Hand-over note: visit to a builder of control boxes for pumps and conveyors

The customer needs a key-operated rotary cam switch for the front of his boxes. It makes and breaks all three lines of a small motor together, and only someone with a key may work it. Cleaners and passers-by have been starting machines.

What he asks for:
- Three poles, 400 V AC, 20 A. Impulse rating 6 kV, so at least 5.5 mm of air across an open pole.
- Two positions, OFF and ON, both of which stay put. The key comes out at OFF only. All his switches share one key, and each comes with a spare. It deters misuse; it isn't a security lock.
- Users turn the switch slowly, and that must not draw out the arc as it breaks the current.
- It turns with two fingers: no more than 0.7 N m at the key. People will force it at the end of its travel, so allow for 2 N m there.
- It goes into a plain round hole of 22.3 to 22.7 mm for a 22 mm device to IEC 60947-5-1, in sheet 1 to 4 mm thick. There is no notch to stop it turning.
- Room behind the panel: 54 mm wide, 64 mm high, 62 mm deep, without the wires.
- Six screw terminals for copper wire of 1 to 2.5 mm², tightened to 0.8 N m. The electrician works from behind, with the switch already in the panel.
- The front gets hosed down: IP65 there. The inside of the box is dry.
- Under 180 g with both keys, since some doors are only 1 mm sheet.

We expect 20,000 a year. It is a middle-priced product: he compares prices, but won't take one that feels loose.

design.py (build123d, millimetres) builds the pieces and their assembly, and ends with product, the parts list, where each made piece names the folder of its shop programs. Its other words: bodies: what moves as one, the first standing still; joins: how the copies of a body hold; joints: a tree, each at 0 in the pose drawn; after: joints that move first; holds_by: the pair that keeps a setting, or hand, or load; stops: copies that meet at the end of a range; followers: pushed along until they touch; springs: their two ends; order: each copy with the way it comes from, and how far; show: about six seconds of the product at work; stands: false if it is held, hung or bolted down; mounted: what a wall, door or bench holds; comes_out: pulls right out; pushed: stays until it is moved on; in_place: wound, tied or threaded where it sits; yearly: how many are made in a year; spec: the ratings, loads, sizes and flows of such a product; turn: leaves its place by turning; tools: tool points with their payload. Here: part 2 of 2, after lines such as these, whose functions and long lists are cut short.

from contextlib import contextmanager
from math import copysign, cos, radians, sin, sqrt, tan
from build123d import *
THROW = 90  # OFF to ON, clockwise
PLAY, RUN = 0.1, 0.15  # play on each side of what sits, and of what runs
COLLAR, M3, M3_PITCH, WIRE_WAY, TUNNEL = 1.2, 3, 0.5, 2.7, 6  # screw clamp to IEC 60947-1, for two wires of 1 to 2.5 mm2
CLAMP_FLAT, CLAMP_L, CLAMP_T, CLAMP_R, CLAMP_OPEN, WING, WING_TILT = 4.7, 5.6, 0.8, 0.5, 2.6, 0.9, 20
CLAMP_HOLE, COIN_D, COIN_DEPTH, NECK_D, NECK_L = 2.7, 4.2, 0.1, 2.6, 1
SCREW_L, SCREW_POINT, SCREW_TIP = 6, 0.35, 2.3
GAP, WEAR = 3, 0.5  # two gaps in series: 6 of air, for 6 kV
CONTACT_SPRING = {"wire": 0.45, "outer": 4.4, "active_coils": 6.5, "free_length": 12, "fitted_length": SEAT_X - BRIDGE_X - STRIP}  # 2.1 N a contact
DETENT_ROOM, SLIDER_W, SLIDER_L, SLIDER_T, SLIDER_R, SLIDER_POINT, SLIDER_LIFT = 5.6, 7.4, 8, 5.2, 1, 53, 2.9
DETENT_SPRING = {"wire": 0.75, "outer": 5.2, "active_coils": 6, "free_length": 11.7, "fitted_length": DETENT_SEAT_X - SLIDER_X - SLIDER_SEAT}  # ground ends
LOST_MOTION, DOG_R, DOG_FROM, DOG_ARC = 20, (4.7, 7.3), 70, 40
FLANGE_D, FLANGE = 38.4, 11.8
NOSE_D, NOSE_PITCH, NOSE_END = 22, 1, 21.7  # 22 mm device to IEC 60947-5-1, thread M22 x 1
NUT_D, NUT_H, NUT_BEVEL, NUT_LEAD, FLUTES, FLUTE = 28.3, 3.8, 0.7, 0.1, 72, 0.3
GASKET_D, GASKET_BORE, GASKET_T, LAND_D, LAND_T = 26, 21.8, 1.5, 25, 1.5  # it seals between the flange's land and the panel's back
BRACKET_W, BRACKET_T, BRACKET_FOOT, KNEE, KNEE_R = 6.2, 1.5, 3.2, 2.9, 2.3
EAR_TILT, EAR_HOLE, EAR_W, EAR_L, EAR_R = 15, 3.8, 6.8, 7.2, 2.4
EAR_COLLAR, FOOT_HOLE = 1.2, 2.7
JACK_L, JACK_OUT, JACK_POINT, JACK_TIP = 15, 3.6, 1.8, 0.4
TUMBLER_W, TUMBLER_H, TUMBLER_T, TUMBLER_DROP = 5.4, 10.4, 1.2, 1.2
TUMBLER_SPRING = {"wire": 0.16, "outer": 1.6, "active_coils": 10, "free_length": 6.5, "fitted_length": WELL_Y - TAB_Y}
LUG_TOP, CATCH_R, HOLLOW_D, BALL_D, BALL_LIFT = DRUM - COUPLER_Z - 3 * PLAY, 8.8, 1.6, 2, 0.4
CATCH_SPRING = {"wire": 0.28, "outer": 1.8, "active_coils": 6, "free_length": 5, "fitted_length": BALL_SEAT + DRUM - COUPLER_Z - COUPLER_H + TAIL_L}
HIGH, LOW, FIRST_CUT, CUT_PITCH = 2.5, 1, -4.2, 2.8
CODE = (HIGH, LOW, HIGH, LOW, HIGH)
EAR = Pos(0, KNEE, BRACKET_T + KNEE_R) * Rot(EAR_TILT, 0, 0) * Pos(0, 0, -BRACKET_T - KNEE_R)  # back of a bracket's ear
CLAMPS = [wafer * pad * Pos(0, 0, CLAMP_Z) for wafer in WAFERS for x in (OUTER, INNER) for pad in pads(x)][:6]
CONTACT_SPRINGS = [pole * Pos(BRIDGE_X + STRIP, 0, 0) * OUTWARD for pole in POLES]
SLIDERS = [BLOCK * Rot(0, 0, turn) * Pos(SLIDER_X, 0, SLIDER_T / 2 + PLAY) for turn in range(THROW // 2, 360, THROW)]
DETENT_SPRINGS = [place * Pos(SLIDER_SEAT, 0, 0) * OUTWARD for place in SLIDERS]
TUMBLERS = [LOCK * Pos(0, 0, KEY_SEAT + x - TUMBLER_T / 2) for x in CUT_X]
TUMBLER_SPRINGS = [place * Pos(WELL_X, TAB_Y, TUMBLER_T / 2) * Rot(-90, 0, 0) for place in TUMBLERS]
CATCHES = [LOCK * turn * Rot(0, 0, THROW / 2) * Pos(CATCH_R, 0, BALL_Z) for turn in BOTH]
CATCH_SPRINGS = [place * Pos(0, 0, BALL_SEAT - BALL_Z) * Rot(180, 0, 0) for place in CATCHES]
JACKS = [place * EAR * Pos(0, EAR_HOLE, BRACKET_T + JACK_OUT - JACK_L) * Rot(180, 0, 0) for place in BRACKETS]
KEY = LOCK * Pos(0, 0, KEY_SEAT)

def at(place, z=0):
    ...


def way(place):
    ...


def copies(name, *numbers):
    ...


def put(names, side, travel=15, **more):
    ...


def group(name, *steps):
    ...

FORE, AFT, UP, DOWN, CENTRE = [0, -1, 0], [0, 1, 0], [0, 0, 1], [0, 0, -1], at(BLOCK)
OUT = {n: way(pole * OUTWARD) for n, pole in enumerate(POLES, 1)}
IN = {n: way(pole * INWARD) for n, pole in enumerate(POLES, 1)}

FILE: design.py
TERMINALS = [f"{hand} {name}" for name in ("terminal-1", "inner terminal-1", "terminal-2") for hand in ("Upper", "Lower")]
FIXED_TIPS = copies("Contact tip", 7, 8, 10, 9, 11, 12)
GREASE = "synthetic grease for plastics and NBR, NLGI 2, on all sliding faces"
TUMBLER = {n: f"{'High' if cut == HIGH else 'Low'} tumbler-{CODE[:n].count(cut)}" for n, cut in enumerate(CODE, 1)}


def pole_steps(n):
    """Welds the tips of one pole, and lays its pieces into the open wafer."""
    steps = []
    for k in (2 * n - 1, 2 * n):
        side = way(CLAMPS[k - 1])
        steps += [group(f"clamp {k}", {"put": [f"Clamp plate-{k}"]}, put([f"Terminal screw-{k}"], side)),
                  group(f"terminal {k}", {"put": [TERMINALS[k - 1]]}, put([FIXED_TIPS[k - 1]], OUT[n]), put([f"@clamp {k}"], side)), put([f"@terminal {k}"], FORE)]
    return [*steps,
            group(f"pole {n}", {"put": [f"Bridge-{n}"]}, put(copies("Contact tip", 2 * n - 1, 2 * n), IN[n]), put([f"Follower-{n}"], IN[n]),
                  put([f"Contact spring-{n}"], OUT[n]), put([f"Spring seat-{n}"], OUT[n])),
            put([f"@pole {n}"], FORE)]


def slider_steps(n):
    """Sets a spring on its slider's peg, and lays both into their guide."""
    return [group(f"slider {n}", {"put": [f"Slider-{n}"]}, put([f"Detent spring-{n}"], way(DETENT_SPRINGS[n - 1]))), put([f"@slider {n}"], AFT, grease=GREASE)]


GREY, BLACK, DARK, WHITE = "#dcdde1 plastic", "#1c1c20 plastic", "#55565c plastic", "white plastic"
MADE = {
    "Front cover": ("PA6-GF30 V0", GREY), "Wafer": ("PA6-GF30 V0", GREY), "Rear cover": ("PA6-GF30 V0", GREY),
    "Cam": ("PA6 V0", WHITE), "Follower": ("PBT-GF30 V0", DARK), "Spring seat": ("PBT-GF30 V0", DARK),
    "Bridge": ("copper ETP", "silver"), "Contact tip": ("silver contact AgNi", "silver"), "Contact spring": ("spring steel", "steel"),
    "Upper terminal": ("brass C260", "silver"), "Lower terminal": ("brass C260", "silver"), "Clamp plate": ("steel DC01", "zinc steel"),
    "Upper inner terminal": ("brass C260", "silver"), "Lower inner terminal": ("brass C260", "silver"), "Shaft": ("steel C45", "zinc steel"),
    "Detent housing": ("PA6-GF30 V0", BLACK), "Label": ("polyester film", WHITE), "Star wheel": ("PA6", WHITE),
    "Slider": ("acetal (POM)", WHITE), "Detent spring": ("spring steel", "steel"), "Coupler": ("PBT-GF30 V0", DARK),
    "Catch spring": ("spring steel", "steel"),
    "Lock carrier": ("PA6-GF30 V0", BLACK), "Lock shell": ("zinc", "nickel"), "Plug": ("zinc", "nickel"),
    "High tumbler": ("brass C260", "brass"), "Low tumbler": ("brass C260", "brass"), "Tumbler spring": ("stainless steel 304", "stainless steel"),
    "Bracket": ("steel C45", "zinc steel"), "Gasket": ("rubber NBR", "black rubber"), "Ring nut": ("aluminium A380", "aluminium"), "Key": ("nickel silver", "nickel"),
}


def thread(male, d, pitch, place, z0, z1):
    return [{"male": male, "d": d, "pitch": pitch, "from": at(place, z0), "to": at(place, z1)}]


PIECES = {name: {"folder": name.lower().replace(" ", "_"), "material": material, "finish": finish} for name, (material, finish) in MADE.items()}
PIECES["Clamp plate"]["set"] = True
PIECES["Label"]["flexible"] = True
PIECES["Lock carrier"]["threads"] = thread(True, NOSE_D, NOSE_PITCH, Pos(), FLANGE + GASKET_T, NOSE_END)
PIECES["Ring nut"]["threads"] = thread(False, NOSE_D, NOSE_PITCH, Pos(), 0, NUT_H)
PIECES["Bracket"]["threads"] = thread(False, M3, M3_PITCH, EAR * Pos(0, EAR_HOLE), -EAR_COLLAR, BRACKET_T)

product = {
    "name": "Key-operated rotary cam switch, three-pole, 20 A",
    "yearly": 20000,
    "pieces": {
        **PIECES,
        "Tie screw": {"bought": "TAPPING 2.9x32", "finish": "zinc steel"},
        "Bracket screw": {"bought": "TAPPING 2.5x13", "finish": "zinc steel"},
        "Jack screw": {"bought": "pan head screw M3 x 15 with cone point, recess H1", "material": "steel 8.8", "finish": "zinc steel", "grams": 1,
                       "threads": thread(True, M3, M3_PITCH, Pos(), -1, -JACK_L)},
        "Terminal screw": {"bought": "captive pan head screw M3 x 6, recess H1", "material": "steel 8.8", "finish": "zinc steel", "grams": 0.6,
                           "threads": thread(True, M3, M3_PITCH, Pos(), -NECK_L, -SCREW_L)},
        "Plug clip": {"bought": "DIN6799 7"},
        "Catch ball": {"bought": "stainless steel ball 2 mm", "material": "stainless steel 304", "finish": "stainless steel", "grams": 0.03},
        "Plug seal": {"bought": "ORING 8.5x1.5", "material": "rubber NBR"},
        "Shell seal": {"bought": "ORING 17x1.5", "material": "rubber NBR"},
        "Split ring": {"bought": "wire key ring 14.6 x 0.6", "material": "spring steel, nickel plated", "finish": "nickel", "grams": 0.16},
    },
    "bodies": {
        "frame": ["Lock carrier-1"],
        "rotor": ["Plug-1", "Plug clip-1", "Plug seal-1", "Coupler-1"],
        "camshaft": ["Star wheel-1", "Shaft-1", "Cam-1", "Cam-2"],  # each hub has 1 degree of play each way on the shaft
        "key": ["Key-1", "Split ring-1", "Key-2"],
        "nut": ["Ring nut-1"],
        **{f"jack {n}": [f"Jack screw-{n}"] for n in (1, 2)},
        **{f"{body} {n}": [f"{name}-{n}"] for body, name in (("screw", "Terminal screw"), ("clamp", "Clamp plate")) for n, _ in enumerate(CLAMPS, 1)},
        **{f"slider {n}": [f"Slider-{n}"] for n, _ in enumerate(SLIDERS, 1)},
        **{f"pole {n}": [f"Follower-{n}", f"Bridge-{n}", *copies("Contact tip", 2 * n - 1, 2 * n)] for n in OUT},  # the bridge floats in its fork
        **{f"tumbler {n}": [name] for n, name in TUMBLER.items()},
        **{f"catch {n}": [f"Catch ball-{n}"] for n, _ in enumerate(CATCHES, 1)},
    },
    "joins": [
        ["Label-1", "Detent housing-1", "glue"], ["Split ring-1", "Key-1", "linked"], ["Split ring-1", "Key-2", "linked"],
        *[[f"Contact tip-{n}", f"Bridge-{(n + 1) // 2}", "weld"] for n in range(1, 7)],
        *[[tip, terminal, "weld"] for tip, terminal in zip(FIXED_TIPS, TERMINALS)],
    ],
    "joints": [
        {"name": "turn", "type": "hinge", "on": "frame", "moves": "rotor", "at": CENTRE, "axis": AFT, "range": [0, THROW], "holds_by": ["Slider-1", "Star wheel-1"]},
        {"name": "lag", "type": "hinge", "on": "rotor", "moves": "camshaft", "at": CENTRE, "axis": FORE, "range": [0, LOST_MOTION], "after": {"turn": THROW},
         "holds_by": ["Slider-1", "Star wheel-1"]},
        # The tumblers free the turn only with the key in, and the key only at OFF
        {"name": "key", "type": "slide", "on": "rotor", "moves": "key", "at": at(KEY), "axis": FORE, "range": [0, 24], "comes_out": True},
        {"name": "nut", "type": "screw", "on": "frame", "moves": "nut", "at": CENTRE, "axis": FORE, "pitch": NOSE_PITCH, "comes_out": True, "after": {"key": 24},
         "range": [360 / NOSE_PITCH * (NUT_H - screwed) for screwed in (NOSE_END - FLANGE - GASKET_T, 0)]},
        *[{"name": f"jack {n}", "type": "screw", "on": "frame", "moves": f"jack {n}", "at": at(place), "axis": way(place), "pitch": M3_PITCH, "comes_out": True,
           "range": [360 / M3_PITCH * (JACK_OUT + BRACKET_T - screwed) for screwed in (JACK_L - 1 - EAR_COLLAR, -EAR_COLLAR)]}
          for n, place in enumerate(JACKS, 1)],
        *[{"name": f"screw {n}", "type": "screw", "on": "frame", "moves": f"screw {n}", "at": at(place), "axis": way(place), "pitch": M3_PITCH,
           "range": [360 / M3_PITCH * (lift - PLAY) for lift in (0, CLAMP_OPEN + PLAY)]} for n, place in enumerate(CLAMPS, 1)],
        *[{"name": f"clamp {n}", "type": "slide", "on": "frame", "moves": f"clamp {n}", "at": at(place), "axis": way(place), "range": [0, CLAMP_OPEN]}
          for n, place in enumerate(CLAMPS, 1)],
        *[{"name": f"slider {n}", "type": "slide", "on": "frame", "moves": f"slider {n}", "at": at(place), "axis": way(place), "range": [0, SLIDER_LIFT]}
          for n, place in enumerate(DETENT_SPRINGS, 1)],
        *[{"name": f"pole {n}", "type": "slide", "on": "frame", "moves": f"pole {n}", "at": at(place), "axis": IN[n], "range": [0, GAP]}
          for n, place in enumerate(CONTACT_SPRINGS, 1)],
        *[{"name": f"tumbler {n}", "type": "slide", "on": "rotor", "moves": f"tumbler {n}", "at": at(place), "axis": UP, "range": [-TUMBLER_DROP, HIGH - CODE[n - 1] + PLAY]}
          for n, place in enumerate(TUMBLERS, 1)],
        *[{"name": f"catch {n}", "type": "slide", "on": "rotor", "moves": f"catch {n}", "at": at(place), "axis": AFT, "range": [0, BALL_LIFT]}
          for n, place in enumerate(CATCHES, 1)],
    ],
    "stops": [
        *[{"joint": "turn", "at": end, "between": ["Coupler-1", "Detent housing-1"]} for end in (0, THROW)],
        *[{"joint": "lag", "at": end, "between": ["Star wheel-1", "Coupler-1"]} for end in (0, LOST_MOTION)],
        *[{"joint": f"clamp {n}", "at": CLAMP_OPEN, "between": [f"Clamp plate-{n}", f"Wafer-{(n + 3) // 4}"]} for n, _ in enumerate(CLAMPS, 1)],  # so the screws are captive
        {"joint": "key", "at": 0, "between": ["Key-1", "Plug-1"]},
        *[{"joint": f"pole {n}", "at": GAP, "between": copies("Contact tip", 2 * n, 2 * n + 6)} for n in OUT],
    ],
    "followers": [
        *[{"joint": f"clamp {n}", "between": [f"Clamp plate-{n}", f"Terminal screw-{n}"], "pushed": True} for n, _ in enumerate(CLAMPS, 1)],
        *[{"joint": f"slider {n}", "between": [f"Slider-{n}", "Star wheel-1"], "toward": -1} for n, _ in enumerate(SLIDERS, 1)],
        *[{"joint": f"pole {n}", "between": [f"Follower-{n}", f"Cam-{(n + 1) // 2}"], "toward": 1} for n in OUT],
        *[{"joint": f"tumbler {n}", "between": [name, "Key-1"], "toward": -1} for n, name in TUMBLER.items()],
        *[{"joint": f"catch {n}", "between": [f"Catch ball-{n}", "Lock shell-1"], "toward": -1} for n, _ in enumerate(CATCHES, 1)],
    ],
    "springs": [
        {"copy": f"{name} spring-{n}", "from": [f"{moves} {n}", at(place)], "to": [on, at(place, sizes["fitted_length"])]}
        for name, moves, on, places, sizes in (("Contact", "pole", "frame", CONTACT_SPRINGS, CONTACT_SPRING), ("Detent", "slider", "frame", DETENT_SPRINGS, DETENT_SPRING),
                                               ("Tumbler", "tumbler", "rotor", TUMBLER_SPRINGS, TUMBLER_SPRING),
                                               ("Catch", "catch", "rotor", CATCH_SPRINGS, CATCH_SPRING)) for n, place in enumerate(places, 1)
    ],
    "order": [
        {"put": ["Rear cover-1"]}, put(["Wafer-2"], FORE), put(["Cam-2"], FORE, 20, grease=GREASE), *pole_steps(3), put(["Spring seat-4"], FORE),
        put(["Wafer-1"], FORE), put(["Cam-1"], FORE, 20, grease=GREASE), *pole_steps(1), *pole_steps(2), put(["Shaft-1"], FORE, 30),
        group("detent", {"put": ["Detent housing-1"]}, put(["Star wheel-1"], AFT, grease=GREASE),
              *[step for n, _ in enumerate(SLIDERS, 1) for step in slider_steps(n)], put(["Front cover-1"], AFT)),  # the cover shuts the detent before it is turned over
        put(["@detent"], FORE, 20), put(copies("Tie screw", 1, 2), AFT, 40),
        put(["Coupler-1"], FORE, 20), put(copies("Catch spring", 1, 2), FORE), put(copies("Catch ball", 1, 2), FORE, grease=GREASE),
        group("plug", {"put": ["Plug-1"]}, put(["Plug seal-1"], AFT), put(copies("Tumbler spring", *TUMBLER), DOWN), put(list(TUMBLER.values()), DOWN)),
        group("shell", {"put": ["Lock shell-1"]}, put(["Shell seal-1"], FORE)),
        group("lock", {"put": ["Lock carrier-1"]}, put(["@shell"], AFT, 25, grease=GREASE), put(["@plug"], FORE, 30, grease=GREASE), put(["Plug clip-1"], [-1, 0, 0], 30)),
        put(["@lock"], FORE), {"put": ["Label-1"], "in_place": "wound"}, put(["Bracket-1"], UP), put(["Bracket-2"], DOWN), put(copies("Bracket screw", 1, 2), FORE, 25),
        *[put([f"Jack screw-{n}"], way(place)) for n, place in enumerate(JACKS, 1)],
        put(["Gasket-1"], FORE), put(["Ring nut-1"], FORE),
        group("keys", {"put": ["Key-1"]}, put(["Key-2"], DOWN), {"put": ["Split ring-1"], "in_place": "threaded"}),
        put(["@keys"], FORE, 25, aside={name: [0, 0, HIGH - LOW] for name in copies("Low tumbler", 1, 2)}),
    ],
    "show": [{"move": move, "seconds": seconds} for move, seconds in (
        ({"turn": LOST_MOTION, "lag": LOST_MOTION}, 0.4), ({"turn": THROW - LOST_MOTION}, 1), ({"turn": THROW, "lag": 0}, 0.4),
        ({"turn": THROW / 2}, 1), ({"lag": LOST_MOTION}, 0.2), ({"turn": LOST_MOTION}, 0.4), ({"turn": 0, "lag": 0}, 0.4), ({"key": 24}, 1.2), ({"key": 0}, 1.2))],
    "stands": False,
    "mounted": ["Lock carrier-1"],
    # The fault current holds behind a 20 A fuse in the supply.
    "spec": {"volts": 400, "amps": 20, "hz": 50, "ka": 5, "bil_kv": 6, "watts_lost": 1.8, "cooling": "AN", "grams": 150,
             "ip": 20,  # at the terminals; gasket and O-rings are sized for IP65 at the front
             "mates": [["Lock carrier-1", "22 mm device"]],
             "swap": {"pull": AFT, "grip": "Rear cover-1", "release": "nut", "live": False, "tools": True},
             "loads": [{"joint": "turn", "newton_metres": 2}, {"joint": "screw 1", "newton_metres": 0.8}],
             "work": [{"drive": "turn", "by": "finger", "out": "pole 1", "travel": GAP}]},
}
